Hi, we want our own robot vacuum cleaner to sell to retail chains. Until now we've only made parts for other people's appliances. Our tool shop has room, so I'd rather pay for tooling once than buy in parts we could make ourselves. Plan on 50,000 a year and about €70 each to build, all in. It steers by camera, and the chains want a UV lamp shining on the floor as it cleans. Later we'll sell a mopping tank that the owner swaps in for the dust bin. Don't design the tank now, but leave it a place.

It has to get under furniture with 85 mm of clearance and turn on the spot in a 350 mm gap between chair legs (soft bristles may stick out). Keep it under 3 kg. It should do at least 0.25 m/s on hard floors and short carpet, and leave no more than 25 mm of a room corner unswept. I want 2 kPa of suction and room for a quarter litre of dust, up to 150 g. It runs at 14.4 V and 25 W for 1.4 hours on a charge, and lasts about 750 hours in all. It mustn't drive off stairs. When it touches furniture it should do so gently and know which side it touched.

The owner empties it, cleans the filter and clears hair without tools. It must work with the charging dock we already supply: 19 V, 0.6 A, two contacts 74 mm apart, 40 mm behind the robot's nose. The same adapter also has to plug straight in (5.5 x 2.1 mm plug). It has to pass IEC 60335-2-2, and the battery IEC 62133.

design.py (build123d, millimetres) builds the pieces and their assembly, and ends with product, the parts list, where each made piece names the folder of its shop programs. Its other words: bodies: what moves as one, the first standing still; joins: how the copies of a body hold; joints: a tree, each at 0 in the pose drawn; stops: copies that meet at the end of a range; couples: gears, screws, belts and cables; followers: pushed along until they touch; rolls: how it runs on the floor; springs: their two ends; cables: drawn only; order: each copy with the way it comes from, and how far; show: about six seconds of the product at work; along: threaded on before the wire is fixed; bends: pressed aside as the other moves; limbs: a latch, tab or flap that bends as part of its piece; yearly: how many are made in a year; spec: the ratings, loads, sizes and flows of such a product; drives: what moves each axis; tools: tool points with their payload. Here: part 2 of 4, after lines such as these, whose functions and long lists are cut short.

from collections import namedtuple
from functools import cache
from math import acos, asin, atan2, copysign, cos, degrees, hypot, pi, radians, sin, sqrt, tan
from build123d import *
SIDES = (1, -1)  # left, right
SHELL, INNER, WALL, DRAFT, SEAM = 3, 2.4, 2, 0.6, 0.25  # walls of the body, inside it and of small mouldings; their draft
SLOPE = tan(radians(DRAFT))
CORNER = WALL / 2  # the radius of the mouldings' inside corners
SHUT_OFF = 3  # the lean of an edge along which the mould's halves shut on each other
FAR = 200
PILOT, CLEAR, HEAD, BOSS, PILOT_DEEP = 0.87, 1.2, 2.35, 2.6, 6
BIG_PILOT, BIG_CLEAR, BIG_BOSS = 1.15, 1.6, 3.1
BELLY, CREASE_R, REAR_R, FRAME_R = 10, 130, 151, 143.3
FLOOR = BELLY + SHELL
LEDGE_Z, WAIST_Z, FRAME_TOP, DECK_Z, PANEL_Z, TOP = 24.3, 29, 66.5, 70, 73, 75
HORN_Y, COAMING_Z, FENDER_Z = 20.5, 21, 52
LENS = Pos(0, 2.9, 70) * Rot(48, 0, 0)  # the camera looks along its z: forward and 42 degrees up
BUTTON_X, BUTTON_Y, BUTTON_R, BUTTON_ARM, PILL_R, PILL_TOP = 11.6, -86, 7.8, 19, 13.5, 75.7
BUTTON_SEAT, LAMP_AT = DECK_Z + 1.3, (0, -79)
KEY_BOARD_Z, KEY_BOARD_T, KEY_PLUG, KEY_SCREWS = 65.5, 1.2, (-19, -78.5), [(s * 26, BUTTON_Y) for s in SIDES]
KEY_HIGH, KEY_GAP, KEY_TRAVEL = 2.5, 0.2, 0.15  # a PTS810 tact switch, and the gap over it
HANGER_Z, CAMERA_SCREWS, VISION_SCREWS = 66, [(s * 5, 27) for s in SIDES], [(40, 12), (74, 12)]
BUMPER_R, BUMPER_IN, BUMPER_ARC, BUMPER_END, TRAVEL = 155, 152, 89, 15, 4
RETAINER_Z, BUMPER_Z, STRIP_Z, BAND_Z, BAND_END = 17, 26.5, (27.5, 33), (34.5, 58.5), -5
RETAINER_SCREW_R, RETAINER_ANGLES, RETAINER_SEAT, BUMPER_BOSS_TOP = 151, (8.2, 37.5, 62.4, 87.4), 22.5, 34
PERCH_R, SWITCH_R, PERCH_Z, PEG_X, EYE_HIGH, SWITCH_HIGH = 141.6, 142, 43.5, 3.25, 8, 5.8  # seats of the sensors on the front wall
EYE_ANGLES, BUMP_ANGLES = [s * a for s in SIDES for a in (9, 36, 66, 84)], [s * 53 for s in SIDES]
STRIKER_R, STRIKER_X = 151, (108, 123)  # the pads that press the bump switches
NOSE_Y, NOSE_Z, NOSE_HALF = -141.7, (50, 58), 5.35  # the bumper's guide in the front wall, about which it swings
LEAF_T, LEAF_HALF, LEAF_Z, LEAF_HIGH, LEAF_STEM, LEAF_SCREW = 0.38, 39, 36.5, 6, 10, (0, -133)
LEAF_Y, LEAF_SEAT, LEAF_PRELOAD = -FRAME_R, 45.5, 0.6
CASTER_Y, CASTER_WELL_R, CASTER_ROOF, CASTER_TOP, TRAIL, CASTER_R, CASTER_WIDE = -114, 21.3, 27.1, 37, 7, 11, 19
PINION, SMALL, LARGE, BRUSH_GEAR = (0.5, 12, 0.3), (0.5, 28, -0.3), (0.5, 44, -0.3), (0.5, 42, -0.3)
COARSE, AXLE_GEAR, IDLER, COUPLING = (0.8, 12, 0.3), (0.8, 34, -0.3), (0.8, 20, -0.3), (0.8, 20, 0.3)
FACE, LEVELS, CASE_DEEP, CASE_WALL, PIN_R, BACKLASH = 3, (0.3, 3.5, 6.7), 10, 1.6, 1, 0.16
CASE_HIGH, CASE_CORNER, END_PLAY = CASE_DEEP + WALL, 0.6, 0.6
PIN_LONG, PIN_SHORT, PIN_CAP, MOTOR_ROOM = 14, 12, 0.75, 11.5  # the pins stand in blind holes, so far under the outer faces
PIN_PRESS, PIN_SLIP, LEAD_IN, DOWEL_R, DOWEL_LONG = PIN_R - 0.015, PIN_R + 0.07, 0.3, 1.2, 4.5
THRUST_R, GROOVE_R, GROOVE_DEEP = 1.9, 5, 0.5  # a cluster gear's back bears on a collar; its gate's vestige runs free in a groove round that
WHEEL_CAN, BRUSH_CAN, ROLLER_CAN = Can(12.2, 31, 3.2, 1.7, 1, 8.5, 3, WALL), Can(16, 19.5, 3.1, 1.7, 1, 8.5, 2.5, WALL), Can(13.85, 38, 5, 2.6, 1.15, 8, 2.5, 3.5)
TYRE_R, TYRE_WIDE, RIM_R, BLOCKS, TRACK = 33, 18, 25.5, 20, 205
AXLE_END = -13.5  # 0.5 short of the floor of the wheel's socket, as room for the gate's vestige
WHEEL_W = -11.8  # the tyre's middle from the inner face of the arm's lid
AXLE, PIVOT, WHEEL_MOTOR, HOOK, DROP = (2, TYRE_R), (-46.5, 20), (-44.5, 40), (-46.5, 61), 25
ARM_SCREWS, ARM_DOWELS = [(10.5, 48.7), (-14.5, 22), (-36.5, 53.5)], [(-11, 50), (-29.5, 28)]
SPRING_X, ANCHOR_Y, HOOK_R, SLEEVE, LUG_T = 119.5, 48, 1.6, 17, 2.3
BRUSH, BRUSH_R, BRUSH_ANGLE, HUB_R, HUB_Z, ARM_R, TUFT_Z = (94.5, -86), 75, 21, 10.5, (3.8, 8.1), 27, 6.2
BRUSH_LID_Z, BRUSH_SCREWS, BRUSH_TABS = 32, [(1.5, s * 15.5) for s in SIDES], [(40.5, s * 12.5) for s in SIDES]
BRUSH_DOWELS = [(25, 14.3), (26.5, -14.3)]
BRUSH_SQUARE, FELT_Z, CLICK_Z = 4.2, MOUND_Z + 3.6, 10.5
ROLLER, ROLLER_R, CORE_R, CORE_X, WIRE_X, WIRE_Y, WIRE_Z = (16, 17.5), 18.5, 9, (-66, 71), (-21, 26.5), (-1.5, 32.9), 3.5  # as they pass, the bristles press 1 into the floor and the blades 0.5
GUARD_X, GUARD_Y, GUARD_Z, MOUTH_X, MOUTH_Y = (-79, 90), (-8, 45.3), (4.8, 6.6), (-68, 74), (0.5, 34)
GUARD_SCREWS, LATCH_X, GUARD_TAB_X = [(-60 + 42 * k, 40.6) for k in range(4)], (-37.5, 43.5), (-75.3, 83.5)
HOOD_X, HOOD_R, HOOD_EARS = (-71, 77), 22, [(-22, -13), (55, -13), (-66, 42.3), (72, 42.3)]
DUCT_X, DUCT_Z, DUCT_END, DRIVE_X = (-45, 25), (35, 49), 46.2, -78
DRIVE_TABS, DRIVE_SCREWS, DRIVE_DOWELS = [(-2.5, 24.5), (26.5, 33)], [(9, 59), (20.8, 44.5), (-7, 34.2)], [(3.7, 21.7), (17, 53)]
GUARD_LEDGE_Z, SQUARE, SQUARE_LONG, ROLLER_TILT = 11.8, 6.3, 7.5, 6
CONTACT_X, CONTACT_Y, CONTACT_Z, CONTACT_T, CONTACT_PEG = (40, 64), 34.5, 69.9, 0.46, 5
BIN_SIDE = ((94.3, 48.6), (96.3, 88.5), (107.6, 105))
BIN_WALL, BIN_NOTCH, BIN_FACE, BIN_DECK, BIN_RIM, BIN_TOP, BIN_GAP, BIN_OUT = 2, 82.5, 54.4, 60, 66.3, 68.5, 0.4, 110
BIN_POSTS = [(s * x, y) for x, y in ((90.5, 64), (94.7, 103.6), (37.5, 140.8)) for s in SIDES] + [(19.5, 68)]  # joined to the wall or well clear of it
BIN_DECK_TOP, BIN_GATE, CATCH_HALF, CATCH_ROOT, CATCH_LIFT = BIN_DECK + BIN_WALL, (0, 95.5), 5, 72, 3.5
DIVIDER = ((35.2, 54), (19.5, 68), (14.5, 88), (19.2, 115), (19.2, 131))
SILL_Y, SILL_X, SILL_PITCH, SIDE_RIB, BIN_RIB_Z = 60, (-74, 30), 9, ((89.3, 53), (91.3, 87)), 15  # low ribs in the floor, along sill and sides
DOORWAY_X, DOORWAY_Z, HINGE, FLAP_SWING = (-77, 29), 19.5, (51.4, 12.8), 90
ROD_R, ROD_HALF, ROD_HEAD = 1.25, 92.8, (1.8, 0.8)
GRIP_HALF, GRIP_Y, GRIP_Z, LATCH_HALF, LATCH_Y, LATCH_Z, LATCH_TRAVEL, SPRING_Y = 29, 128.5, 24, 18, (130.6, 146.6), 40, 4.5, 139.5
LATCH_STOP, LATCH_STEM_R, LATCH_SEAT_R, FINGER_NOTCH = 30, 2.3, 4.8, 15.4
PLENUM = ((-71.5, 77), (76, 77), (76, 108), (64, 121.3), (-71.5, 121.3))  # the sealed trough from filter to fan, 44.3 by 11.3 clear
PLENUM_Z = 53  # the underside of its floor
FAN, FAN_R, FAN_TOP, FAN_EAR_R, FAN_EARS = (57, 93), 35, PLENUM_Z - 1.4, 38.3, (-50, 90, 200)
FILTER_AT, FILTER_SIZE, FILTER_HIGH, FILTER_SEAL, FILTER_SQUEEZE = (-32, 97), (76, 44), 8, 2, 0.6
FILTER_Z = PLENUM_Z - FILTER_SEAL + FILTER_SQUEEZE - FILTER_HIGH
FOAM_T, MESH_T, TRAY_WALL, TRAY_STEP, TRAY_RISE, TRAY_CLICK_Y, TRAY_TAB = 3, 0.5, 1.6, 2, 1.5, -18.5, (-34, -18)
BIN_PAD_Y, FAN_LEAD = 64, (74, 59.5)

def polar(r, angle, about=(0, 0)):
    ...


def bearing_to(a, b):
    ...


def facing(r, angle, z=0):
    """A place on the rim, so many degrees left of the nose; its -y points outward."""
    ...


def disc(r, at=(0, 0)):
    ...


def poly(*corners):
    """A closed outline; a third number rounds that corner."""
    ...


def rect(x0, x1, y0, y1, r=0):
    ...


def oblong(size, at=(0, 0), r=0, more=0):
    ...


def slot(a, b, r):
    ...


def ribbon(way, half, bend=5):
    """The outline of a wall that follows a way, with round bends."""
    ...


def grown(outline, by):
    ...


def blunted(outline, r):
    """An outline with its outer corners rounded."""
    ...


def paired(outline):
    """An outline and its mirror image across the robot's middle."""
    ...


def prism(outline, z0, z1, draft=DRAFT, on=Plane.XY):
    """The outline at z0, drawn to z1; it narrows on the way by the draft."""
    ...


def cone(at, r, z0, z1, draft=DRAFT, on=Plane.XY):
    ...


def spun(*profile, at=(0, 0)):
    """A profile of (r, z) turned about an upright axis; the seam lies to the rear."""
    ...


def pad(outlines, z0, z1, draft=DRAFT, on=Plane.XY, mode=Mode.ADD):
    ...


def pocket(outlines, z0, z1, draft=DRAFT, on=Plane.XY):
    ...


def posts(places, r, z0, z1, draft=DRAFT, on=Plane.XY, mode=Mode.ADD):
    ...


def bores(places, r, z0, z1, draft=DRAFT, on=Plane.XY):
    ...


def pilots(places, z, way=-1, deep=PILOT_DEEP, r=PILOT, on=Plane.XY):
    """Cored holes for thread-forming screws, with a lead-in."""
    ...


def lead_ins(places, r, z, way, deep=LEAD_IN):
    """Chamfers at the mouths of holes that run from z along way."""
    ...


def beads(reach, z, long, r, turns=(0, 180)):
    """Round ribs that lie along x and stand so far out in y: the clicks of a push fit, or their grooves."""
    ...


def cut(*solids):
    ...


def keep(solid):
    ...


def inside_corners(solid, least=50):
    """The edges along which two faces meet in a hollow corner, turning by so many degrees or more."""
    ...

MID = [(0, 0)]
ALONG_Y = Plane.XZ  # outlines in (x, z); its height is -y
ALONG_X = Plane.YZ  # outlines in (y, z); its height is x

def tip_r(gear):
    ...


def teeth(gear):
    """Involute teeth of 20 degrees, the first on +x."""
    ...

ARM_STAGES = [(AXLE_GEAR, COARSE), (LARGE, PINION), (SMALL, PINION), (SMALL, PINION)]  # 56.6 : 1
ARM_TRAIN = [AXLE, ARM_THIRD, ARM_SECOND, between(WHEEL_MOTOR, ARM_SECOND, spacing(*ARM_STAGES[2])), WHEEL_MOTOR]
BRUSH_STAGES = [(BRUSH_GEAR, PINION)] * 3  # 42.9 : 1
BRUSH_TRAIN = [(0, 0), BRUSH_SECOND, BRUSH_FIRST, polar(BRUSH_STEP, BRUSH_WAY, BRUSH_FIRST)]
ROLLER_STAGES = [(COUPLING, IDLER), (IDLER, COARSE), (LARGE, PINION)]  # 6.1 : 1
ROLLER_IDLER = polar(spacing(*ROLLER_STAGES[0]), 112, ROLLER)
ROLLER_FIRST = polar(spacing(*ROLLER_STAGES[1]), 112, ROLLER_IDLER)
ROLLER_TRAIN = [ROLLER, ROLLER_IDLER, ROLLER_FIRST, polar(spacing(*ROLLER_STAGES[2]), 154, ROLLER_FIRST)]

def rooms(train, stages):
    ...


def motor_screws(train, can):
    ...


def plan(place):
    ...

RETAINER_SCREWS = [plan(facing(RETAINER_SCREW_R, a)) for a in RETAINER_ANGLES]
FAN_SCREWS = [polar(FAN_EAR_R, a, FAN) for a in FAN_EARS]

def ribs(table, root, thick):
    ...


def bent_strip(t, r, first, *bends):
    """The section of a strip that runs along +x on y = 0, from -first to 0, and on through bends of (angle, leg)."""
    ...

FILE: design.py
def make_button():
    """The cap hangs on a thin arm; its stem stands over the switch."""
    stem = KEY_BOARD_Z + KEY_BOARD_T + KEY_HIGH + KEY_GAP
    with BuildPart() as p:
        add(spun((0, PILL_TOP + 0.2), (BUTTON_R, PILL_TOP + 0.1, 0.6), (BUTTON_R + 0.05, PANEL_Z - 1.1), (BUTTON_R - 1.15, PANEL_Z - 1.1),
                 (BUTTON_R - 1.25, TOP - 0.6), (1.3, TOP - 0.6), (1.2, stem), (0, stem)))
        pad(rect(-2, 2, -BUTTON_ARM, 0.8 - BUTTON_R), PANEL_Z - 1.1, PANEL_Z - 0.05, 0)
        posts([(0, -BUTTON_ARM)], 2.5, PANEL_Z, BUTTON_SEAT, 0)
        bores([(0, -BUTTON_ARM)], 1, PANEL_Z, DECK_Z, 0)
    return p.part


def make_light_guide():
    with BuildPart() as p:
        posts(MID, 0.8, PANEL_Z, PILL_TOP, 0)
        posts(MID, 1.7, PANEL_Z, KEY_BOARD_Z + 2.6, 2)
    return p.part


CAMERA_DEEP, BRACKET_T, BRACKET_R, BRACKET_HALF, BRACKET_FLAT, BRACKET_LEG = 12, 0.76, 1, 9, 15, 12.5
CAMERA_BACK = (LENS * Pos(0, 0, -CAMERA_DEEP)).position
BRACKET_BEND_Y = CAMERA_BACK.Y + (HANGER_Z - CAMERA_BACK.Z) / tan(radians(48)) + (BRACKET_R + BRACKET_T) * tan(radians(24))
BRACKET_AT = Pos(0, BRACKET_BEND_Y, HANGER_Z) * Rot(0, 0, -90) * Rot(180, 0, 0)
BRACKET_HOLES = [(BRACKET_BEND_Y - y, x) for x, y in CAMERA_SCREWS]
CAMERA_PEGS, CAMERA_PEG_R = [(s * 6, 0) for s in SIDES], 0.75  # they locate the camera on its bracket


def make_camera_bracket():
    with BuildPart() as p:
        pad(bent_strip(BRACKET_T, BRACKET_R, BRACKET_FLAT, (48, BRACKET_LEG)), -BRACKET_HALF, BRACKET_HALF, 0, ALONG_Y)
        bores(BRACKET_HOLES, CLEAR, 0, BRACKET_T, 0)
        bores(CAMERA_PEGS, CAMERA_PEG_R + 0.05, 1 - CAMERA_DEEP, -2 - CAMERA_DEEP, 0, BRACKET_AT.inverse() * LENS)
    return p.part


# ---------------------------------------------------------------- bumper

def half_hoop(*profile, end=BUMPER_END):
    """A profile of (r, z) swept from the nose round the left side, and straight on to the bumper's end."""
    section = Rot(0, 0, -90) * (Plane.XZ * poly(*profile))
    leg = Rot(0, 0, BUMPER_ARC) * Solid.extrude(section, (end + BUMPER_R * cos(radians(BUMPER_ARC)), 0, 0))
    return Solid.revolve(section, BUMPER_ARC, Axis.Z) + leg


def hoop(*profile, end=BUMPER_END):
    half = half_hoop(*profile, end=end)
    return half + half.mirror(Plane.YZ)


def bumper_face(z):
    return BUMPER_R + 0.2 - (z - BUMPER_Z) * SLOPE


def inlay(heights, deep, proud, gap, corner):
    """What lies in a recess of the bumper's face, or with a gap of 0 the recess."""
    low, high = heights[0] + gap, heights[1] - gap
    ring = spun((bumper_face(low) - deep, low), (bumper_face(low) + proud, low), (bumper_face(high) + proud, high), (bumper_face(high) - deep, high))
    return ring & prism(poly((-FAR, low - 1), (BAND_END - gap, low - 1), (BAND_END - gap - 0.3, high, corner), (-FAR, high)), -FAR, FAR, 0, ALONG_X)


def make_bumper():
    bosses = [(s * x, y) for x, y in RETAINER_SCREWS for s in SIDES]
    with BuildPart() as p:
        add(hoop((BUMPER_IN + 0.1, BUMPER_Z), (bumper_face(BUMPER_Z), BUMPER_Z), (bumper_face(71), 71, 1.5), (143.6, 74.3, 0.6), (143.6, 72.2),
                 (BUMPER_IN, 69.3, 1.5), (BUMPER_IN, BUMPER_BOSS_TOP)))
        posts(bosses, BOSS, BUMPER_Z, BUMPER_BOSS_TOP, -DRAFT)
        feet = [facing(BUMPER_IN, s * a) for s in SIDES for a in (23, 55)]  # they slide on the chassis's ledge
        add([prism(rect(-0.8, 0.8, -1, 4.3), BUMPER_Z, BUMPER_BOSS_TOP, -DRAFT, at) for at in feet])
        pad([oblong((2, LEAF_HIGH), (s * (LEAF_HALF - 2), LEAF_Z + LEAF_HIGH / 2)) for s in SIDES], BUMPER_IN - 4, LEAF_T - LEAF_Y - LEAF_PRELOAD, on=ALONG_Y)  # the leaf spring's pads
        # The nose's guide and the strikers of the two switches
        pad(paired(rect(NOSE_HALF - 1.6, NOSE_HALF + 0.1, *NOSE_Z)), BUMPER_IN + 0.5, -NOSE_Y - 2.5, on=ALONG_Y)
        wall = cone((0, 0), BUMPER_IN + 0.5, BUMPER_BOSS_TOP, TOP, 0) - cone((0, 0), STRIKER_R, 0, TOP, 0)
        add([striker & wall for striker in paired(prism(rect(*STRIKER_X, PERCH_Z - 1, PERCH_Z + SWITCH_HIGH + 1), 110, 80, on=ALONG_Y))])
        cut(inlay(BAND_Z, 1.8, 2, 0, 7), inlay(STRIP_Z, 0.8, 2, 0, 0.5))
        pilots(bosses, BUMPER_Z, 1, 6.3)
        for angle in EYE_ANGLES:  # windows behind the band
            x, y = plan(facing(BUMPER_IN, angle))
            if abs(angle) < 45:
                pocket(oblong((14, 11), (x, PERCH_Z + 4), 1), -y + 10, -y - 10, 1, ALONG_Y)
            else:
                pocket(oblong((13, 11), (y, PERCH_Z + 4), 1), x + copysign(10, x), x - copysign(10, x), 1, ALONG_X)
    return p.part


def make_sensor_band():
    with BuildPart() as p:
        add(inlay(BAND_Z, 1.8, 0.2, 0.1, 7))
    return p.part


def make_rubber_strip():
    with BuildPart() as p:
        add(inlay(STRIP_Z, 0.8, 1, 0.1, 0.5))
    return p.part


@cache
def make_left_retainer():
    """A channel under the bumper; its inner wall reaches under the chassis's ledge."""
    inner, lip, outer = FRAME_R + TRAVEL + 0.2, LEDGE_Z - 0.2, bumper_face(BUMPER_Z)
    with BuildPart() as p:
        add(half_hoop((inner + 0.1, RETAINER_Z), (outer - 0.7, RETAINER_Z, 1.8), (outer, BUMPER_Z), (outer - 1.9, BUMPER_Z), (outer - 2.1, RETAINER_Z + 1.8, 0.9),
                      (inner + 1.6, RETAINER_Z + 1.8, 0.9), (inner + 1.5, lip), (inner, lip)))
        pocket(rect(-1, 0.1, -FAR, 0), BUMPER_Z + 1, RETAINER_Z - 1, -DRAFT)
        pocket(poly((-1, -150.7), (13.5, -150.7), (18, -145), (-1, -145)), lip + 1, RETAINER_Z - 1, -DRAFT)
        for start, end, r in ((41, 56, 149.6), (66, 83.5, 151.9)):  # room for the brush's mound and the cliff sensor
            wedge = poly(*[plan(facing(radius, a)) for radius, a in ((140, start - 2), (160, start + 3), (160, end - 3), (140, end + 2))])
            pocket(wedge & disc(r), lip + 1, RETAINER_Z - 1, -DRAFT)
        pocket(poly((inner - 1, BUMPER_END - 5), (outer + 1, BUMPER_END), (outer + 1, HORN_Y), (inner - 1, HORN_Y)), BUMPER_Z + 1, RETAINER_Z - 1, -DRAFT)
        posts(RETAINER_SCREWS, HEAD + 1, RETAINER_Z, lip)
        posts(RETAINER_SCREWS[:-1], BOSS, lip, BUMPER_Z, 0)
        end = RETAINER_SCREWS[-1][1]  # this boss is square, so that it meets its stops however far it has moved sideways
        pad(rect(inner + 0.2, outer - 1.4, end - BOSS, end + BOSS), BUMPER_Z, RETAINER_Z + 1, 0)
        bores(RETAINER_SCREWS, HEAD, RETAINER_Z, RETAINER_SEAT)
        bores(RETAINER_SCREWS, CLEAR, RETAINER_Z, BUMPER_Z, 0)
    return p.part


def make_right_retainer():
    return mirror(make_left_retainer(), Plane.YZ)


LEAF_BEND_R, LEAF_TAB = 2.5, 11.5
LEAF_AT = Plane((0, LEAF_Y - LEAF_T, LEAF_SEAT - LEAF_BEND_R), x_dir=(0, 0, 1), z_dir=(0, 1, 0)).location
LEAF_BAR = (LEAF_Z - LEAF_SEAT + LEAF_BEND_R, LEAF_Z + LEAF_HIGH - LEAF_SEAT + LEAF_BEND_R)
LEAF_HOLE = LEAF_SCREW[1] - LEAF_Y + LEAF_T


def make_leaf_spring():
    """A T of spring strip: the stem is screwed down, the two arms push the bumper out.."""
    with BuildPart() as p:
        pad(rect(*LEAF_BAR, -LEAF_HALF, LEAF_HALF, 1), 0, LEAF_T, 0)
        pad(bent_strip(LEAF_T, LEAF_BEND_R, 2, (90, LEAF_TAB)), -LEAF_STEM / 2, LEAF_STEM / 2, 0, ALONG_Y)
        bores([(0, LEAF_HOLE)], CLEAR, 0, 5, 0, ALONG_X)
    return p.part


# ---------------------------------------------------------------- gears and gear cases

def gear_wheel(gear, z0, z1, hub_r):
    """Teeth on a rim, with the web thinned from both sides where there is room."""
    pad(teeth(gear), z0, z1, 0)
    inner, sunk = tip_r(gear) - 5 * gear[0], (z1 - z0 - 1.8) / 2
    if inner - hub_r > 2:
        corner = (0.8,) if sunk > 1 else ()
        cut(*[spun((hub_r, face), (hub_r, web, *corner), (inner, web, *corner), (inner, face)) for face, web in ((z0, z0 + sunk), (z1, z1 - sunk))])


def gear_bore(length):
    bores(MID, PIN_R + 0.05, 0, length, 0)
    lead_ins(MID, PIN_R + 0.05, 0, 1, 0.25)
    lead_ins(MID, PIN_R + 0.05, length, -1, 0.25)


def cluster(wheel, pinion, length):
    with BuildPart() as p:
        gear_wheel(wheel, 0, FACE - END_PLAY, tip_r(pinion) + 0.3)
        pad(teeth(pinion), FACE - END_PLAY, length, 0)
        gear_bore(length)
    return p.part


def pinion_for(can):
    with BuildPart() as p:
        pad(teeth(PINION), 0, FACE, 0)
        bores(MID, can.shaft_r - 0.03, 0, FACE, 0)  # pressed on until the ram meets the end of the motor's shaft, whose knurl isn't drawn
        lead_ins(MID, can.shaft_r - 0.03, 0, 1, 0.25)
    return p.part


def make_motor_pinion():
    return pinion_for(WHEEL_CAN)


def make_roller_pinion():
    return pinion_for(ROLLER_CAN)


def make_small_cluster():
    return cluster(SMALL, PINION, LEVELS[1] - LEVELS[0] + FACE)


def make_large_cluster():
    return cluster(LARGE, COARSE, LEVELS[2] - LEVELS[0] + FACE)


def make_brush_cluster():
    return cluster(BRUSH_GEAR, PINION, LEVELS[1] - LEVELS[0] + FACE)


def axle_flats(more=0):
    return disc(3.9 + more) & rect(-3 - more, 3 + more, -5, 5)


def make_axle_gear():
    with BuildPart() as p:
        gear_wheel(AXLE_GEAR, LEVELS[0], LEVELS[1] + FACE - 0.2, 5)
        posts(MID, 5, LEVELS[0], -0.5, 0)
        posts(MID, 4.01, -0.5, -5.5, 0)  # seat of the 688 bearing
        pad(axle_flats(), -5.5, AXLE_END)
        posts(MID, 4.2, LEVELS[1], CASE_DEEP - 0.2)
        posts(MID, 2.95, CASE_DEEP - 0.2, CASE_HIGH, 0)
        pilots(MID, AXLE_END, 1, 9, BIG_PILOT)
        bores(MID, 1.7, CASE_HIGH, -2.5)
    return p.part


def hub_clicks(z, more=0, turns=(0, 180)):
    """Ribs in a brush hub's socket, or their grooves in the shaft."""
    r = 0.6 + more
    return beads(BRUSH_SQUARE / 2 - 0.21 - more + 2 * r, z, 2.6 + 10 * more, r, turns)


def make_brush_gear():
    end = BRUSH_LID_Z - FELT_Z
    with BuildPart() as p:
        gear_wheel(BRUSH_GEAR, LEVELS[2], LEVELS[2] + FACE, 3.6)
        posts(MID, 2.45, LEVELS[2], LEVELS[0])
        posts(MID, 1.95, LEVELS[0], -WALL, 0)
        posts(MID, 3.1, LEVELS[2] + FACE, end)
        pad(oblong((BRUSH_SQUARE, BRUSH_SQUARE), r=0.5), end, BRUSH_LID_Z - HUB_Z[0] - 1.6)
        cut(*hub_clicks(BRUSH_LID_Z - CLICK_Z, 0.02, (0, 90, 180, 270)))
        bores(MID, 1.05, BRUSH_LID_Z - HUB_Z[0], CASE_HIGH + 2)
        bores(MID, 1, -WALL, CASE_HIGH)
    return p.part


def make_idler():
    with BuildPart() as p:
        gear_wheel(IDLER, 0, 6, 2.4)
        gear_bore(6)
    return p.part


def make_coupling():
    with BuildPart() as p:
        pad(teeth(COUPLING), LEVELS[1] + 0.2, CASE_DEEP - 0.3, 0)
        posts(MID, 5.5, LEVELS[1] + 0.2, -8.5)
        posts(MID, 1.95, CASE_DEEP - 0.3, CASE_HIGH, 0)
        pocket(oblong((SQUARE + 0.8, SQUARE + 0.8), r=0.8), -8.5, -3.7, ROLLER_TILT)  # flared, so that the roller can be tilted out
        bores(MID, 2.5, -4, CASE_DEEP - 2.5)
    return p.part


def gate_groove(at, z, way):
    """Room for the gate's vestige on a cluster gear's back, in the face at z."""
    floor = z + way * GROOVE_DEEP
    cut(spun((THRUST_R, z), (THRUST_R + 0.1, floor, 0.3), (GROOVE_R - 0.3, floor, 0.3), (GROOVE_R, z), at=at))


def gear_case(lobes, screws, dowels, pins, can, spacers=(), seat=PIN_PRESS):
    """A tray of round rooms, open at z = 0, with ears for the lid's screws and dowels and seats for the gears' pins; a pin in a spacer is a short one."""
    add([cone(at, r + CASE_WALL, 0, CASE_HIGH) for at, r in lobes])
    posts(screws, BOSS + 0.3, 0, CASE_HIGH)
    posts(dowels, BOSS, 0, CASE_HIGH)
    start, long_pins = PIN_CAP - can.seat, [at for at in pins if at not in spacers]
    if start + PIN_LONG > CASE_HIGH:
        posts(long_pins, 2.3, CASE_HIGH, start + PIN_LONG + PIN_CAP)
    first, *others = [cone(at, r, 0, CASE_DEEP) for at, r in lobes]
    room = first + others
    room = room.fillet(CASE_CORNER, inside_corners(room, 10))
    cut(room.fillet(CASE_CORNER, room.edges().group_by(Axis.Z)[-1]))
    if spacers:
        posts(spacers, 2.1, CASE_DEEP, LEVELS[2])
        bores(spacers, seat, 0, start + PIN_SHORT, 0)
        lead_ins(spacers, seat, LEVELS[2], 1)
    bores(long_pins, seat, 0, start + PIN_LONG + (0.1 if seat > PIN_R else 0), 0)
    lead_ins(long_pins, seat, CASE_DEEP, 1)
    pilots(screws, 0, 1, 9)
    pilots(dowels, 0, 1, 9, DOWEL_R + 0.05)


def gear_lid(lobes, screws, dowels, pins, can, spacers=(), seat=PIN_SLIP):
    """The plate that shuts a gear case and carries its motor. Its two dowels enter the case before any pin meets its hole."""
    add([cone(at, r + CASE_WALL, 0, -WALL, 0) for at, r in lobes])
    posts(screws, BOSS + 0.3, 0, -WALL, 0)
    posts(dowels, BOSS, 0, -WALL, 0)
    add([spun((0, 0), (DOWEL_R, 0), (DOWEL_R - 0.05, DOWEL_LONG - 0.5), (DOWEL_R - 0.55, DOWEL_LONG), (0, DOWEL_LONG), at=at) for at in dowels])
    if spacers:
        posts(spacers, 2.1, 0, LEVELS[1] - 0.2)
    train = [at for at, _ in lobes]
    if can.seat > WALL:
        add([cone(train[-1], MOTOR_ROOM + 1.2, -WALL, -can.seat)] + [cone(at, 2.3, -WALL, -can.seat) for at in pins])
    bores(pins, seat, PIN_CAP - can.seat - (0.1 if seat > PIN_R else 0), LEVELS[1], -DRAFT if seat > PIN_R else 0)
    for at in pins:
        lead_ins([at], seat + 0.03, LEVELS[1] - 0.2 if at in spacers else 0, -1)
    bores(screws, CLEAR, 0, -WALL, 0)
    bores(motor_screws(train, can), can.screw_d / 2 + 0.15, 0, -can.seat, 0)
    bores(train[-1:], can.nose_r + 0.05, 0, -can.seat, 0)


@cache
def make_left_arm_case():
    with BuildPart() as p:
        pad(slot(PIVOT, (PIVOT[0] + 1, PIVOT[1] + 8), 3.4), 0, CASE_HIGH)
        pad(slot(HOOK, (HOOK[0] + 1, HOOK[1] - 10), 4), CASE_HIGH - 2.5, CASE_HIGH, 0)
        posts([HOOK], HOOK_R, CASE_DEEP, -WALL)
        gear_case(rooms(ARM_TRAIN, ARM_STAGES), ARM_SCREWS, ARM_DOWELS, ARM_TRAIN[1:4], WHEEL_CAN, [ARM_TRAIN[3]])
        gate_groove(ARM_TRAIN[1], CASE_DEEP, 1)
        bores([AXLE], 3.05, 0, CASE_HIGH, 0)
        lead_ins([AXLE], 3.05, CASE_DEEP, 1)
        bores([PIVOT], 1.56, CASE_HIGH, 0, -DRAFT)
        bores([(PIVOT[0] + 0.6, PIVOT[1] + 5)], 1.7, 0, CASE_DEEP)
    return p.part


@cache
def make_left_arm_lid():
    gusset = Pos(*PIVOT) * Rot(0, 0, 32)
    toe_r, toe_reach = 2.5, 9.5  # the toe lands on the wheel mount at full drop
    toe = polar(toe_reach, DROP + degrees(asin((FLOOR + toe_r - PIVOT[1]) / toe_reach)), PIVOT)
    with BuildPart() as p:
        pad([slot(PIVOT, (PIVOT[0] + 1, PIVOT[1] + 8), 4), slot(HOOK, (HOOK[0] + 1, HOOK[1] - 10), 4), slot(PIVOT, toe, toe_r)], 0, -WALL, 0)
        pad(poly(PIVOT, polar(2.3, -10, toe), polar(11.5, -110, ARM_TRAIN[1]), ARM_TRAIN[1], WHEEL_MOTOR), 0, -WALL, 0)
        posts(MID, 3.6, -WALL, -SLEEVE, on=gusset)
        pad(rect(2.5, 15.5, -0.9, 0.9), -WALL, -9, on=gusset)
        posts([toe], toe_r - 0.02, -WALL, -8)
        add(spun((0, 0), (11, 0), (11, -WALL), (9.88, -WALL, CORNER), (9.83, -6.7), (0, -6.7), at=AXLE))
        gear_lid(rooms(ARM_TRAIN, ARM_STAGES), ARM_SCREWS, ARM_DOWELS, ARM_TRAIN[1:4], WHEEL_CAN, [ARM_TRAIN[2]])
        gate_groove(ARM_TRAIN[3], 0, -1)
        bores([AXLE], 7.98, 0, -5.5, 0)  # seat of the 688 bearing
        bores([AXLE], 8.3, 0, -2.6, 5)
        bores([AXLE], 6.8, 0, -7, 0)
        bores([PIVOT], 1.56, -SLEEVE, 0, -DRAFT)
        bores([HOOK], HOOK_R, 0, -WALL, 0)
    return p.part


def make_right_arm_case():
    return mirror(make_left_arm_case(), Plane.XY)


def make_right_arm_lid():
    return mirror(make_left_arm_lid(), Plane.XY)


def make_brush_case():
    end = BRUSH_LID_Z - FELT_Z
    with BuildPart() as p:
        pad([slot(at, (at[0] - 8, at[1] * 0.5), 3.2) for at in BRUSH_TABS], CASE_DEEP, CASE_HIGH, 0)
        gear_case(rooms(BRUSH_TRAIN, BRUSH_STAGES), BRUSH_SCREWS, BRUSH_DOWELS, BRUSH_TRAIN[1:3], BRUSH_CAN, [BRUSH_TRAIN[2]])
        posts(MID, 6.5, CASE_HIGH, end)
        bores(MID, 3.2, CASE_DEEP, end)
        lead_ins(MID, 3.2, CASE_DEEP, 1)
        bores(BRUSH_TABS, CLEAR, CASE_DEEP, CASE_HIGH, 0)
    return p.part


def make_brush_lid():
    with BuildPart() as p:
        gear_lid(rooms(BRUSH_TRAIN, BRUSH_STAGES), BRUSH_SCREWS, BRUSH_DOWELS, BRUSH_TRAIN[1:3], BRUSH_CAN, [BRUSH_TRAIN[1]])
        gate_groove(BRUSH_TRAIN[2], 0, -1)
        bores(MID, 2.05, 0, -WALL, 0)
        lead_ins(MID, 2.05, 0, -1)
    return p.part


def make_roller_case():
    with BuildPart() as p:
        gear_case(rooms(ROLLER_TRAIN, ROLLER_STAGES), DRIVE_SCREWS, DRIVE_DOWELS, ROLLER_TRAIN[1:3], ROLLER_CAN, seat=PIN_SLIP)
        bores([ROLLER], 2.05, 0, CASE_HIGH, 0)
        lead_ins([ROLLER], 2.05, CASE_DEEP, 1)
    return mirror(p.part, Plane.XY)


def make_roller_lid():
    with BuildPart() as p:
        pad([slot(at, ROLLER_IDLER, 3) for at in DRIVE_TABS], 0, -WALL, 0)
        gear_lid(rooms(ROLLER_TRAIN, ROLLER_STAGES), DRIVE_SCREWS, DRIVE_DOWELS, ROLLER_TRAIN[1:3], ROLLER_CAN, seat=PIN_PRESS)  # this lid is thick enough to hold the pins
        gate_groove(ROLLER_FIRST, 0, -1)
        away = bearing_to(ROLLER_FIRST, ROLLER_IDLER)
        pad(slot(*[polar(5.6, away + s * 55, ROLLER_IDLER) for s in SIDES], 0.8), 0, LEVELS[1] - 0.2)  # the idler runs on this rib
        posts([ROLLER], 7, 0, LEVELS[1])
        bores([ROLLER], 5.6, LEVELS[1], -WALL)
        bores(DRIVE_TABS, CLEAR, 0, -WALL, 0)
    return mirror(p.part, Plane.XY)


# ---------------------------------------------------------------- wheels, caster and side brushes

def wheel_rim():
    half = TYRE_WIDE / 2
    return spun((0, -half), (RIM_R - 0.15, -half), (RIM_R, 0), (RIM_R - 0.15, half), (0, half))


def make_wheel():
    """A cup that is open toward the arm, at +z."""
    half, shoulder, seat = TYRE_WIDE / 2, -5.5 - WHEEL_W, -14 - WHEEL_W
    with BuildPart() as p:
        add(wheel_rim())
        bores(MID, RIM_R - INNER, half, INNER - half)
        pad([Rot(0, 0, 60 * k) * rect(5, RIM_R - 1.5, -0.8, 0.8) for k in range(6)], INNER - half, 3)
        posts(MID, 5.9, INNER - half, shoulder - 1.5)
        fillet(inside_corners(p.part), 0.8)
        posts(MID, 5.1, shoulder - 1.5, shoulder, 0)
        pocket(axle_flats(0.04), shoulder, seat)
        bores(MID, 3.8, -half, seat - WALL)
        bores(MID, BIG_CLEAR, -half, half, 0)
    return p.part


def make_tyre():
    half, pitch = TYRE_WIDE / 2, 360 / BLOCKS
    block = poly((TYRE_R - 3, -3.1), (TYRE_R + 1, -2.6), (TYRE_R + 1, 2.6), (TYRE_R - 3, 3.1))
    with BuildPart() as p:
        add([prism(Rot(0, 0, pitch * (k + (s > 0) / 2)) * block, 0, s * half, 1) for s in SIDES for k in range(BLOCKS)]
            + [spun((0, -half), (TYRE_R - 1.9, -half), (TYRE_R - 1.7, 0), (TYRE_R - 1.9, half), (0, half))])
        keep(spun((0, -half), (TYRE_R - 0.2, -half, 1), (TYRE_R, 0), (TYRE_R - 0.2, half, 1), (0, half)))
        cut(wheel_rim())
    return p.part


CUP_R, CUP_ROOF, AXLE_R, AXLE_LONG, STEM_R = 20, 23.3, 1.25, 28, 2

def make_caster_cup():
    half, hood = CASTER_WIDE / 2 + 0.5, CASTER_R + 0.9
    outside = spun((0, 6.5), (CUP_R - 0.2, 6.5, 11), (CUP_R, CUP_ROOF + WALL), (0, CUP_ROOF + WALL))
    with BuildPart() as p:
        add(outside)
        cut(spun((0, 8.3), (CUP_R - 2, 8.3, 9.2), (CUP_R - 1.8, CUP_ROOF + 3), (0, CUP_ROOF + 3)))
        add(prism(rect(-half - 1.8, half + 1.8, -CUP_R - 2, hood - TRAIL + 1.8, 2.7), 0, TOP) & outside)
        fillet(inside_corners(p.part), 0.9)
        add(prism(rect(-AXLE_LONG / 2 - 1.5, AXLE_LONG / 2 + 1.5, -TRAIL - 3, -TRAIL + 3), 0, CASTER_R + 3.5) & outside)
        roller_room = prism(rect(-half, half, -CUP_R - 2, hood - TRAIL, 0.9), CUP_ROOF, 0, -DRAFT)
        cut(roller_room.fillet(0.8, roller_room.edges().group_by(Axis.Z)[-1]))
        posts(MID, 4.2, CUP_ROOF + 1, CASTER_ROOF)
        bores(MID, STEM_R - 0.04, CUP_ROOF, CASTER_ROOF, 0)
        # The axle snaps into seats that are open below.
        seat = disc(AXLE_R, (-TRAIL, CASTER_R)) + poly(*[(-TRAIL + s * w, z) for s, w, z in ((1, 1.08, CASTER_R), (1, 1.08, 10), (1, 1.8, 5), (-1, 1.8, 5), (-1, 1.08, 10), (-1, 1.08, CASTER_R))])
        pocket(seat, -AXLE_LONG / 2 - 0.2, AXLE_LONG / 2 + 0.2, 0, ALONG_X)
    return p.part


def make_caster_roller():
    half = CASTER_WIDE / 2
    with BuildPart() as p:
        with BuildSketch(Plane.XZ):
            with BuildLine():
                crown = ThreePointArc((CASTER_R - 2, -half), (CASTER_R, 0), (CASTER_R - 2, half))
                Polyline(crown @ 1, (AXLE_R + 0.17, half), (AXLE_R + 0.07, 0), (AXLE_R + 0.17, -half), crown @ 0)
            make_face()
        revolve(axis=Axis.Z)
        for s in SIDES:
            pocket(disc(CASTER_R - 3.3) - disc(3), s * half, s * 1, 1)
    return p.part


STEM_GROOVE, STEM_TOP, STEM_HEAD = (CASTER_TOP + 0.2, CASTER_TOP + 0.85), CASTER_TOP + 2.5, (3.5, 1.1)  # groove for a DIN 6799 3.2 clip


def make_caster_stem():
    with BuildPart() as p:
        add(spun((0, CUP_ROOF - STEM_HEAD[1]), (STEM_HEAD[0], CUP_ROOF - STEM_HEAD[1], 0.3), (STEM_HEAD[0], CUP_ROOF), (STEM_R, CUP_ROOF),
                 (STEM_R, STEM_TOP - 0.3), (STEM_R - 0.3, STEM_TOP), (0, STEM_TOP)))
        pocket(disc(3) - disc(1.6), *STEM_GROOVE, 0)
    return p.part


TUFT_R, TUFT_DEEP = 1.45, 7


def make_brush_hub():
    low, high = HUB_Z
    with BuildPart() as p:
        add(spun((0, low), (HUB_R - 0.1, low, 2), (HUB_R, high), (3.9, high), (3.8, FELT_Z - 0.2), (0, FELT_Z - 0.2)))
        pocket(disc(HUB_R - 1.8) - disc(3.9), high, low + 1.8, 0)
        pad([Rot(0, 0, 120 * k) * rect(HUB_R - 1.5, ARM_R, -2.75, 2.75) for k in range(3)], high, low + 0.2, 1)
        pad(Rot(0, 0, -60) * poly((9, -3.8), (17, 0, 1.3), (9, 3.8)), high, high - 2.5, 0)  # grip for pulling it off
        pocket(oblong((BRUSH_SQUARE, BRUSH_SQUARE), r=0.5, more=0.02), FELT_Z, low + 1.6)
        add(hub_clicks(CLICK_Z))
        for k in range(3):  # the bristles are laid in grooves
            pocket(slot((0, TUFT_Z), (0, high), TUFT_R + 0.03), ARM_R, ARM_R - TUFT_DEEP, 0, Rot(0, 0, 120 * k) * ALONG_X.location)
    return p.part


def make_bristle_bundle():
    """Nylon bristles that fan out and bend down to the floor."""
    def fan(x, z, wide, high, ribbed):
        top = [(wide * (k / 6 - 1), z + high * (0.5 + 0.5 * sin(pi * k / 12)) * (1 - ribbed * (k % 2))) for k in range(13)]
        return (Plane.YZ.offset(x) * poly(*top, *[(y, 2 * z - h) for y, h in top[::-1]])).outer_wire()

    with BuildPart() as p:
        rows = ((ARM_R + 0.2, TUFT_Z, 1.9, 1.6, 0.1), (42, 3.5, 2.5, 1.7, 0.3), (58, 2, 3.3, 1.7, 0.5), (BRUSH_R, 1.9, 4.4, 1.8, 0.7))
        add(Solid.make_loft([fan(*row) for row in rows], ruled=True))
        posts([(0, TUFT_Z)], TUFT_R, ARM_R - TUFT_DEEP, ARM_R + 0.4, 0, ALONG_X)
    return p.part


# ---------------------------------------------------------------- roller, its housing and guard

def duct_outline(more=0):
    r, z = (DUCT_Z[1] - DUCT_Z[0]) / 2, sum(DUCT_Z) / 2
    return slot((DUCT_X[0] + r, z), (DUCT_X[1] - r, z), r + more)


def hood_body(inset):
    """The half barrel over the roller and the chimney on it, or with an inset their room."""
    y, r, x0, x1 = ROLLER[0], HOOD_R - 1.3 * inset, HOOD_X[0] + inset, HOOD_X[1] - inset
    barrel = cone((y, COAMING_Z), r, x0 - 1, x1 + 1, 0, ALONG_X) & prism(rect(x0, x1, -FAR, FAR), COAMING_Z, TOP)
    skirt = prism(rect(x0, x1, y - r, y + r), COAMING_Z, BELLY - inset, -DRAFT if inset else DRAFT)
    top = DUCT_Z[1] + 4 - inset
    section = poly((y - 8 + inset, COAMING_Z + 1.5), (y + r - 0.15, COAMING_Z + 1.5), (y + r - 0.5, top), (y - 7.65 + inset, top, 16 - inset))
    chimney = prism(section, -FAR, FAR, 0, ALONG_X) & prism(rect(DUCT_X[0] - 9 + inset, DUCT_X[1] + 9 - inset, -FAR, FAR), COAMING_Z, TOP, 8)
    return barrel.fuse(skirt, chimney)


def make_roller_housing():
    y, z = ROLLER
    contacts = [(x, CONTACT_Y) for x in CONTACT_X]
    with BuildPart() as p:
        add(hood_body(0))
        fillet(inside_corners(p.part).sort_by(SortBy.LENGTH)[-1], 1.3)
        pad(duct_outline(1.9), -y - HOOD_R + 1, -DUCT_END, on=ALONG_Y)
        fillet(inside_corners(p.part).filter_by(lambda edge: edge.center().Y > y + HOOD_R - 1 and edge.center().Z > DUCT_Z[0] - 3), CORNER)
        pad([rect(ear[0] - 3, ear[0] + 3, *sorted((y, ear[1] + copysign(3, ear[1] - y))), 1) for ear in HOOD_EARS], COAMING_Z, COAMING_Z + WALL, 0)
        posts(contacts, BOSS + 0.3, COAMING_Z + 1, CONTACT_Z)
        pad([rect(x - 1.4, x + 1.4, y - CONTACT_PEG - 1.6, y) for x, y in contacts], COAMING_Z + 1, CONTACT_Z)
        posts([(x, y - CONTACT_PEG) for x, y in contacts], 0.8, CONTACT_Z, CONTACT_Z + 1.2, 0)
        posts(DRIVE_TABS, BOSS - 0.1, HOOD_X[0] + 1, DRIVE_X + WALL, on=ALONG_X)
        room = hood_body(WALL)
        ends = room.edges().filter_by(lambda edge: abs(edge.center().X - sum(HOOD_X) / 2) > 65 and edge.center().Z > BELLY and edge.bounding_box().size.Z > 1)
        cut(room.fillet(CORNER, ends))
        pocket(duct_outline(), -DUCT_END, -y - HOOD_R + 4.5, on=ALONG_Y)
        pocket(slot((y, z), (y, 0), 6), HOOD_X[0] - 1, HOOD_X[0] + 3, 0, ALONG_X)
        pocket(poly((y - 5.2, 0), (y + 5.2, 0), (y + 5, z + 5), (y - 5, z + 5)), HOOD_X[1] - 3, HOOD_X[1] + 1, 0, ALONG_X)
        bores(HOOD_EARS, CLEAR, COAMING_Z, COAMING_Z + WALL, 0)
        pilots(contacts, CONTACT_Z, deep=8)
        pilots(DRIVE_TABS, DRIVE_X + WALL, 1, 5.5, on=ALONG_X)
    return p.part


def make_duct_gasket():
    with BuildPart() as p:
        pad(duct_outline(3.2) - duct_outline(), 0, 3, 0)
    return p.part


CORE_MID, ROW_HALF, ROW_SWEEP, BLADE_SWEEP, TUFT_PITCH = sum(CORE_X) / 2, 64, 4.3, 2.5, 4


def chevron(half, sweep, wide):
    """A shallow V along the roller."""
    spine = [(CORE_MID - half, -sweep), (CORE_MID, sweep), (CORE_MID + half, -sweep)]
    return poly(*[(x, y - wide / 2) for x, y in spine], *[(x, y + wide / 2) for x, y in spine[::-1]])


def row_bed(outer):
    """The backing of a row of bristles, or its groove in the core."""
    shell = cone((0, 0), outer, *CORE_X, 0, ALONG_X) - cone((0, 0), CORE_R - 1, *CORE_X, 0, ALONG_X)
    return shell & prism(chevron(ROW_HALF, ROW_SWEEP, 3), 0, ROLLER_R, 0)


def core_blank():
    with BuildPart() as p:
        posts(MID, CORE_R, *CORE_X, 0, ALONG_X)
        pad(oblong((SQUARE, SQUARE), r=0.3), CORE_X[0], CORE_X[0] - SQUARE_LONG, on=ALONG_X)
    return p.part


def make_roller_core():
    with BuildPart() as p:
        add(core_blank())
        cut(ALONG_X * spun((0, CORE_X[0] + 1.5), (5.1, CORE_X[0] + 3), (6.5, CORE_X[1]), (0, CORE_X[1])))
        bores(MID, 1.3, CORE_X[0] - SQUARE_LONG, CORE_X[0] - 1, 1.5, ALONG_X)
        cut(*[Rot(turn, 0, 0) * row_bed(CORE_R + 1) for turn in (0, 180)])
    return p.part


def make_roller_blades():
    """Two blades, joined by a ring at each end; notched for the guard's wires."""
    with BuildPart() as p:
        for turn in (90, 270):
            pad(chevron((CORE_X[1] - CORE_X[0]) / 2 - 0.5, BLADE_SWEEP, 2.4), 7, ROLLER_R, 3, Rot(turn, 0, 0))
        keep(cone((0, 0), ROLLER_R - 0.5, *CORE_X, 0, ALONG_X))
        add([cone((0, 0), CORE_R + 1.2, x, x + way * 3, 0, ALONG_X) for x, way in zip(CORE_X, SIDES)])
        for x in WIRE_X:
            pocket(disc(ROLLER_R + 1) - disc(ROLLER[1] - WIRE_Z - 1.6), x - 1.6, x + 1.6, 0, ALONG_X)
        bores(MID, CORE_R, *CORE_X, 0, ALONG_X)
    return p.part


def make_bristle_row():
    with BuildPart() as p:
        add(row_bed(CORE_R + 0.3))
        for k in range(-15, 16):
            x, lean = CORE_MID + TUFT_PITCH * k, asin(ROW_SWEEP * (1 - 2 * abs(k) * TUFT_PITCH / ROW_HALF) / CORE_R)
            if min(abs(x - wire) for wire in WIRE_X) > 2.5:
                posts([(x, 0)], 1.1, CORE_R - 0.5, ROLLER_R, -4.5, Rot(-degrees(lean), 0, 0))
    return p.part


def make_roller_plug():
    with BuildPart() as p:
        add(spun((0, 9), (1.7, 9), (1.95, 8.6), (1.95, 1.8), (CORE_R - 0.5, 1.8), (CORE_R - 0.5, 0), (6.53, 0), (6.53 - 7 * SLOPE, -7), (4.9, -7), (4.8, 0), (0, 0)))
    return p.part


def make_roller_bush():
    with BuildPart() as p:
        pad(oblong((13, 13), r=2), 0, 1.6, 0)
        pad(oblong((9.9, 9.9), r=1), 1.6, 8)
        bores(MID, 2.05, 0, 8, 0)
    return p.part


WIRE_R, WIRE_BEND_R = 0.6, 1.3
WIRE_PATH = [(-5.8, 9.2), (WIRE_Y[0], 9.2), (WIRE_Y[0], WIRE_Z), (WIRE_Y[1], WIRE_Z), (WIRE_Y[1], 8.3), (35.7, 8.3)]  # its ends lie trapped under housing and clamp


def hairpin(x, y0, y1, top):
    """A latch's block. Its ends lean, because the mould's halves shut on each other there."""
    low, lean = GUARD_Z[0], (top - GUARD_Z[0]) * tan(radians(SHUT_OFF))
    ends = prism(poly((x - 11, low), (x + 11, low), (x + 11 - lean, top), (x - 11 + lean, top)), -FAR, FAR, 0, ALONG_Y)
    return prism(rect(x - 12, x + 12, y0, y1), low, top, 1) & ends


def latch_slot(x):
    return prism(rect(x - 13, x + 13, 40, 42.4), GUARD_Z[0] - 1, 22.7, 1)


def make_guard():
    low, high = GUARD_Z
    outline, barb = rect(*GUARD_X, *GUARD_Y, 1.5), GUARD_LEDGE_Z + 0.1
    with BuildPart() as p:
        pad(outline, low, FLOOR)
        chamfer(p.edges().group_by(Axis.Z)[0], 0.8)
        pocket(rect(GUARD_X[0] + 1.5, GUARD_X[1] - 1.5, GUARD_Y[0] + 1.5, GUARD_Y[1] - 1.5), FLOOR, high)
        fillet(inside_corners(p.part), 0.75)
        pocket(rect(GUARD_X[0] - 1, GUARD_X[0] + 3, 3.7, 28.3), high, FLOOR + 1, -DRAFT)
        pocket(rect(GUARD_X[0] - 1, GUARD_X[0] + 3.3, ROLLER[0] - 4.5, ROLLER[0] + 4.5), high - 0.55, high + 1, 0)  # under the gear case
        pocket(rect(HOOD_X[0] - 0.5, HOOD_X[1] + 0.5, GUARD_Y[0] - 1, GUARD_Y[0] + 3), BELLY + 0.2, FLOOR + 1, -DRAFT)
        pocket(rect(*MOUTH_X, *MOUTH_Y), low, high, 0)
        pocket([oblong((0.5, FAR), (x - s * 0.8, 0)) for s, x in zip(SIDES, MOUTH_X)], low, low + 0.3, 0)
        pad([oblong((3, 3), (x, WIRE_Y[0] - 2.4)) for x in WIRE_X], low, low - 0.8, 20)  # ramps ahead of the wires
        # Front tabs, and the saddle that holds the roller's bush
        pad([rect(x - 2.5, x + 2.5, GUARD_Y[0] + 0.1, GUARD_Y[0] + 1.4) for x in GUARD_TAB_X], FLOOR - 1, FLOOR + 0.3, 0)
        pad([rect(x - 2.5, x + 2.5, GUARD_Y[0] - 2, GUARD_Y[0] + 1.4) for x in GUARD_TAB_X], FLOOR + 0.3, FLOOR + 1.8, 0)
        pad(oblong((2.4, 8), (HOOD_X[1], ROLLER[0])), high, ROLLER[1] - 4.97)
        pad([rect(x - 0.7, x + 0.7, GUARD_Y[0] + 1, 38.3) for x in (HOOD_X[0] + 1, HOOD_X[1] - 1)], high, BELLY - 0.2)  # they close the housing's ends
        pad([rect(x - 1.9, x + 1.9, GUARD_Y[0] + 1, WIRE_Y[0] - WIRE_BEND_R) for x in WIRE_X], high, BELLY - 0.2)  # saddles of the wires
        pocket([rect(x - WIRE_R - 0.05, x + WIRE_R + 0.05, WIRE_PATH[0][0] - 0.2, 0) for x in WIRE_X], BELLY, WIRE_PATH[0][1] - WIRE_R, 0)
        pocket([rect(x - WIRE_R - 0.05, x + WIRE_R + 0.05, WIRE_Y[0] - WIRE_R - 0.05, 2) for x in WIRE_X], low, high, 0)
        # Two hairpin latches, each with a finger tab and two barbs
        pocket([rect(x - 12.5, x + 12.5, 40, FAR) for x in LATCH_X], low - 1, FLOOR + 1, -DRAFT)
        for x in LATCH_X:
            add(hairpin(x, 38.6, 43.8, 24))
            cut(latch_slot(x))
            pad(rect(x - 7, x + 7, 43, GUARD_Y[1], 0.8), low, high, 0)
            for s in SIDES:
                pad(poly((43.3, low), (43.9, low), (44, barb), (45.2, barb), (45.2, barb + 0.6), (43.3, barb + 4)), x + s * 7.5, x + s * 10.3, 0, ALONG_X)
        posts(GUARD_SCREWS, HEAD + 1, high, high + 1, 0)
        bores(GUARD_SCREWS, HEAD, low, high - 0.3, 0)
        bores(GUARD_SCREWS, CLEAR, low, FLOOR, 0)
    return p.part


def make_guard_wire():
    with BuildPart() as p:
        with BuildLine():
            FilletPolyline(*[(0, y, z) for y, z in WIRE_PATH], radius=WIRE_BEND_R)
        with BuildSketch(Plane((0, *WIRE_PATH[0]), z_dir=(0, 1, 0))):
            Circle(WIRE_R)
        sweep()
    return p.part


def make_scraper():
    """Its lip lies on the floor."""
    z, y = GUARD_Z[1], MOUTH_Y[1]
    with BuildPart() as p:
        pad(poly((y + 3, z), (y + 3, z + 1.9), (y + 1.8, z + 1.9), (y + 1.8, z + 1.1), (y - 1, z + 1.1), (y - 4.2, 0), (y - 3.2, 0), (y - 0.2, z)), MOUTH_X[0] + 0.5, MOUTH_X[1] - 0.5, 0, ALONG_X)
        pocket([rect(x - 1, x + 1, y - 5, y - 0.1) for x in WIRE_X], -1, z + 2, 0)
    return p.part


def make_scraper_clamp():
    z = GUARD_Z[1] + 1
    with BuildPart() as p:
        pad([rect(*MOUTH_X, MOUTH_Y[1] - 0.5, 38.3)] + [slot((x, y - 4), (x, y), 2.6) for x, y in GUARD_SCREWS], z, z + WALL, 0)
        pocket(rect(-FAR, FAR, MOUTH_Y[1] + 1.7, MOUTH_Y[1] + 3.1), z, z + 0.95, 0)  # for the scraper's bead
        pocket([rect(x - WIRE_R - 0.05, x + WIRE_R + 0.05, 0, WIRE_PATH[-1][0] + 0.2) for x in WIRE_X], z, WIRE_PATH[-1][1] + WIRE_R, 0)
        posts(GUARD_SCREWS, 2.3, z + WALL, z + 6.2)
        pilots(GUARD_SCREWS, z, 1, 6.2)
    return p.part


FINGER_HALF, FINGER_BEND_R, FINGER_FLAT, FINGER_ROOT = 3.5, 1, 11.5, 4
FINGER_BENDS, FINGER_FREE = ((-3, 21), (33, 4)), 3  # free, its root is bent 3 degrees further: 1.1 mm and 2 N at the tip
FINGER_HOLES = ((-FINGER_ROOT, CLEAR), (-FINGER_ROOT - CONTACT_PEG, 0.9))


def make_bin_contact():
    """A leaf that presses on a pad of the bin's lid."""
    with BuildPart() as p:
        pad(bent_strip(CONTACT_T, FINGER_BEND_R, FINGER_FLAT, *FINGER_BENDS), -FINGER_HALF, FINGER_HALF, 0, ALONG_Y)
        pocket([disc(r, (x, 0)) for x, r in FINGER_HOLES], 0, CONTACT_T, 0)
    return p.part


# ---------------------------------------------------------------- dust bin

def bin_outline(inset=0):
    """In plan at the belly; it widens upward by the draft."""
    (x, front), corner, shoulder = BIN_SIDE
    side = [(BIN_NOTCH, BIN_FACE), (BIN_NOTCH, front), (x, front), corner, polar(30, bearing_to(corner, shoulder), shoulder), (x, FAR)]
    straight = poly(*side, *[(-x, y) for x, y in side[::-1]])
    return (grown(straight, -inset) if inset else straight) & disc(REAR_R - 0.6 - inset)


def grip_recess(more=0):
    return prism(rect(-GRIP_HALF - more, GRIP_HALF + more, GRIP_Y - more, FAR, 8 + more), 0, GRIP_Z + more)


def latch_tower(inset=0):
    return rect(-LATCH_HALF - 2.6 + inset, LATCH_HALF + 2.6 - inset, LATCH_Y[0] - 2.5 + inset, FAR)


def notch(x0, x1, level, y0, y1):
    """A cut down from the rim, x0 to x1 wide at the deck; its sides lean."""
    lean = tan(radians(SHUT_OFF))
    low, high = (BIN_DECK - level) * lean, (TOP - BIN_DECK) * lean
    return prism(poly((x0 + low, level, CORNER), (x1 - low, level, CORNER), (x1 + high, TOP), (x0 - high, TOP)), -y0, -y1, 0, ALONG_Y)


def bin_notches():
    """For the finger on the latch, and the doorway behind the flap."""
    return [notch(-FINGER_NOTCH, FINGER_NOTCH, LATCH_Z + 2, SPRING_Y, FAR), notch(DOORWAY_X[0] - 0.4, DOORWAY_X[1] + 0.4, DOORWAY_Z, 0, BIN_FACE + BIN_WALL + 0.1)]


def make_bin():
    floor = BELLY + BIN_WALL
    belly = spun((0, BELLY), (CREASE_R, BELLY), (CREASE_R + 30, BELLY + 18), (CREASE_R + 30, TOP), (0, TOP))
    with BuildPart() as p:
        pad(bin_outline(), BELLY, BIN_RIM, -DRAFT)
        keep(belly)
        room = prism(bin_outline(BIN_WALL), BELLY, TOP, -DRAFT) & spun((0, floor), (CREASE_R - 0.7, floor), (CREASE_R + 30, floor + 18.4), (CREASE_R + 30, TOP), (0, TOP))
        room -= [grip_recess(BIN_WALL), prism(latch_tower(), BELLY, TOP)]
        room -= prism(ribbon(DIVIDER, 1.4), BELLY, BIN_DECK)  # between dust and fan
        room -= [*paired(cone(BIN_POSTS[2], BOSS + 0.4, BELLY, BIN_DECK)), cone(BIN_POSTS[6], BOSS + 0.4, BELLY, BIN_DECK),
                 *[post for at, way in zip(BIN_POSTS[::4], (0, 75)) for post in paired(prism(slot(at, polar(4, way, at), BOSS + 0.4), BELLY, BIN_DECK))]]
        room -= ribs([(WAIST_Z, [BIN_POSTS[2], polar(9, bearing_to((0, 0), BIN_POSTS[2]), BIN_POSTS[2])])], BELLY, 1.4)
        cut(room, grip_recess())
        fillet(inside_corners(p.part).filter_by(lambda edge: edge.center().Z < BIN_DECK - 1), CORNER)
        # Low ribs in the floor, and the seats of the hinge's rod
        sill = [((-BIN_NOTCH, SILL_Y), (SILL_X[1], SILL_Y))] + [((x, BIN_FACE + 1), (x, SILL_Y)) for x in range(*SILL_X, SILL_PITCH)]
        add([prism(slot(a, b, 0.6), BELLY + 1, BIN_RIB_Z) for a, b in sill])
        x, y = SIDE_RIB[1]
        add(paired(prism(ribbon([*SIDE_RIB, (x + 3.5, y)], 0.7, 1.5), BELLY + 1, BIN_RIB_Z)))
        add(paired(prism(rect(BIN_NOTCH + 1, BIN_SIDE[0][0] - 1, BIN_SIDE[0][1] + 1, BIN_FACE + 1), BELLY + 1, HINGE[1] + 3, 0)))
        # The latch's shaft, with the spring's peg, two stops and a notch for the finger
        shaft = prism(latch_tower(2.4), GRIP_Z + BIN_WALL, TOP, -DRAFT) & cone((0, 0), REAR_R - 0.6 - BIN_WALL, BELLY, TOP, -DRAFT)
        cut(shaft.fillet(0.6, shaft.edges() - shaft.edges().group_by(Axis.Z)[-1]))
        posts([(0, SPRING_Y)], LATCH_SEAT_R, GRIP_Z + 1, LATCH_STOP + WALL)
        bores([(0, SPRING_Y)], 3.4, GRIP_Z, LATCH_STOP)
        bores([(0, SPRING_Y)], LATCH_STEM_R + 0.25, LATCH_STOP, LATCH_STOP + WALL, 0)
        pad([oblong((1.4, 10), (s * 13, SPRING_Y)) for s in SIDES], GRIP_Z + 1, LATCH_Z - LATCH_TRAVEL)
        cut(*bin_notches())
        pocket(grown(poly(*PLENUM), WALL + 0.1), PLENUM_Z, TOP, -DRAFT)  # the trough crosses the divider
        pocket(grown(poly(*PLENUM), WALL), BIN_DECK - 0.8, BIN_DECK + 0.1, -45)
        pocket(disc(3.5, BIN_GATE) - disc(2.7, BIN_GATE), BELLY, BELLY + 0.4, 0)
        pilots(BIN_POSTS, BIN_DECK, deep=9.5)
        bores(BIN_POSTS, 1.6, BELLY, 42)
        bores(BIN_POSTS, HEAD + 1.45, BIN_DECK, TOP, -DRAFT)
        bores([HINGE], ROD_R + 0.06, -FAR, FAR, 0, ALONG_X)
        cut(*paired(cone(HINGE, ROD_R + 0.1, BIN_NOTCH + 3, ROD_HALF, -DRAFT, ALONG_X)), *paired(cone(HINGE, ROD_HEAD[0] + 0.15, ROD_HALF, BIN_SIDE[1][0], 0, ALONG_X)))
        for k in range(8):  # exhaust
            pocket(oblong((2.6, 20), (46 + 5.2 * k, 46), 1.2), -REAR_R, -118, on=ALONG_Y)
    return p.part


TRAY_HALF, TRAY_BACK = (v / 2 + 0.2 + TRAY_WALL for v in FILTER_SIZE)
TRAY_Z, RAIL_IN = FILTER_Z - FOAM_T - MESH_T - TRAY_WALL, FILTER_SIZE[0] / 2 + 0.05
TRAY_AT = Pos(*FILTER_AT)


def runner_z(y):
    """The rails and the tray's runners rise toward the back, so that the filter meets its gasket only on the last third of its way."""
    return FILTER_Z - TRAY_WALL - (TRAY_BACK - y) * tan(radians(TRAY_RISE))


def tray_ways(front):
    """The room over each rail, from the back wall forward to front."""
    back = TRAY_BACK + 0.2
    side = poly((back, runner_z(back)), (back, PLENUM_Z + 0.05), (front, PLENUM_Z + 0.05 + (back - front) * SLOPE), (front, runner_z(front)))
    width = poly((RAIL_IN, back), (TRAY_HALF + 0.15, back), (TRAY_HALF + 0.15 + (back - front) * SLOPE, front), (RAIL_IN, front))
    way = prism(side, 0, FAR, 0, ALONG_X) & prism(width, 0, TOP, 0)
    walls = way.edges().filter_by(lambda edge: edge.center().Z > PLENUM_Z and edge.center().X > RAIL_IN + 0.5 and edge.center().Y > front + 1)
    return [TRAY_AT * side for side in paired(way.fillet(CORNER, walls))]


def make_bin_deck():
    """A sunken trough leads from the filter to the fan's eye. Under it hangs a frame with two rails, open toward the doorway, for the filter's tray.."""
    top, floor, front, bottom = BIN_DECK_TOP, PLENUM_Z + WALL, -FILTER_SIZE[1] / 2, runner_z(-TRAY_BACK) - 1.7
    with BuildPart() as p:
        pad(blunted(bin_outline(BIN_WALL - (BIN_DECK - BELLY) * SLOPE + 0.12) - latch_tower(0.4), CORNER), BIN_DECK, top, 0)
        pocket(rect(BIN_SIDE[-1][0] - 4, FAR, 0, FAR), BIN_DECK, top, 0)  # a flat for the gate, clear of the bin's wall
        pad(grown(poly(*PLENUM), WALL), BIN_DECK, PLENUM_Z)
        pad(rect(-TRAY_HALF - 2.7, TRAY_HALF + 2.7, front, TRAY_BACK + 2.5), BIN_DECK, bottom, on=TRAY_AT)
        pocket(poly(*PLENUM), top, floor)
        fillet(inside_corners(p.part, 30).filter_by(lambda edge: edge.center().Z < BIN_DECK + 0.5), CORNER)
        pad(rect(DOORWAY_X[0] - 0.3, DOORWAY_X[1] + 0.3, BIN_FACE - 0.55, BIN_FACE + 2.3), BIN_DECK, BIN_RIM)
        room = prism(rect(-RAIL_IN, RAIL_IN, front - 2, TRAY_BACK + 0.2), PLENUM_Z, bottom, -DRAFT, TRAY_AT)
        cut(room.fillet(CORNER, room.edges().group_by(Axis.Z)[-1].sort_by(Axis.Y)[-1:]))
        cut(*tray_ways(front - 2))
        pocket(paired(rect(RAIL_IN - 1, TRAY_HALF + 0.2, TRAY_CLICK_Y - 1.3, TRAY_CLICK_Y + 1.3)), runner_z(0), bottom, 0, TRAY_AT)  # for the tray's teeth
        pocket(oblong(FILTER_SIZE, FILTER_AT, 1, -3), PLENUM_Z, floor, 0)
        for at, root in zip(FAN_SCREWS, (BIN_DECK, BIN_DECK, PLENUM_Z)):
            posts([at], BOSS - 0.1, root, FAN_TOP - 4.6)
            pilots([at], FAN_TOP - 4.6, 1, root - FAN_TOP + 4.6)
        bores([FAN], 15, PLENUM_Z, floor, 0)
        bores(BIN_POSTS, CLEAR, BIN_DECK, top, 0)
        bores([FAN_LEAD], 1.5, BIN_DECK, top, 0)
    return p.part
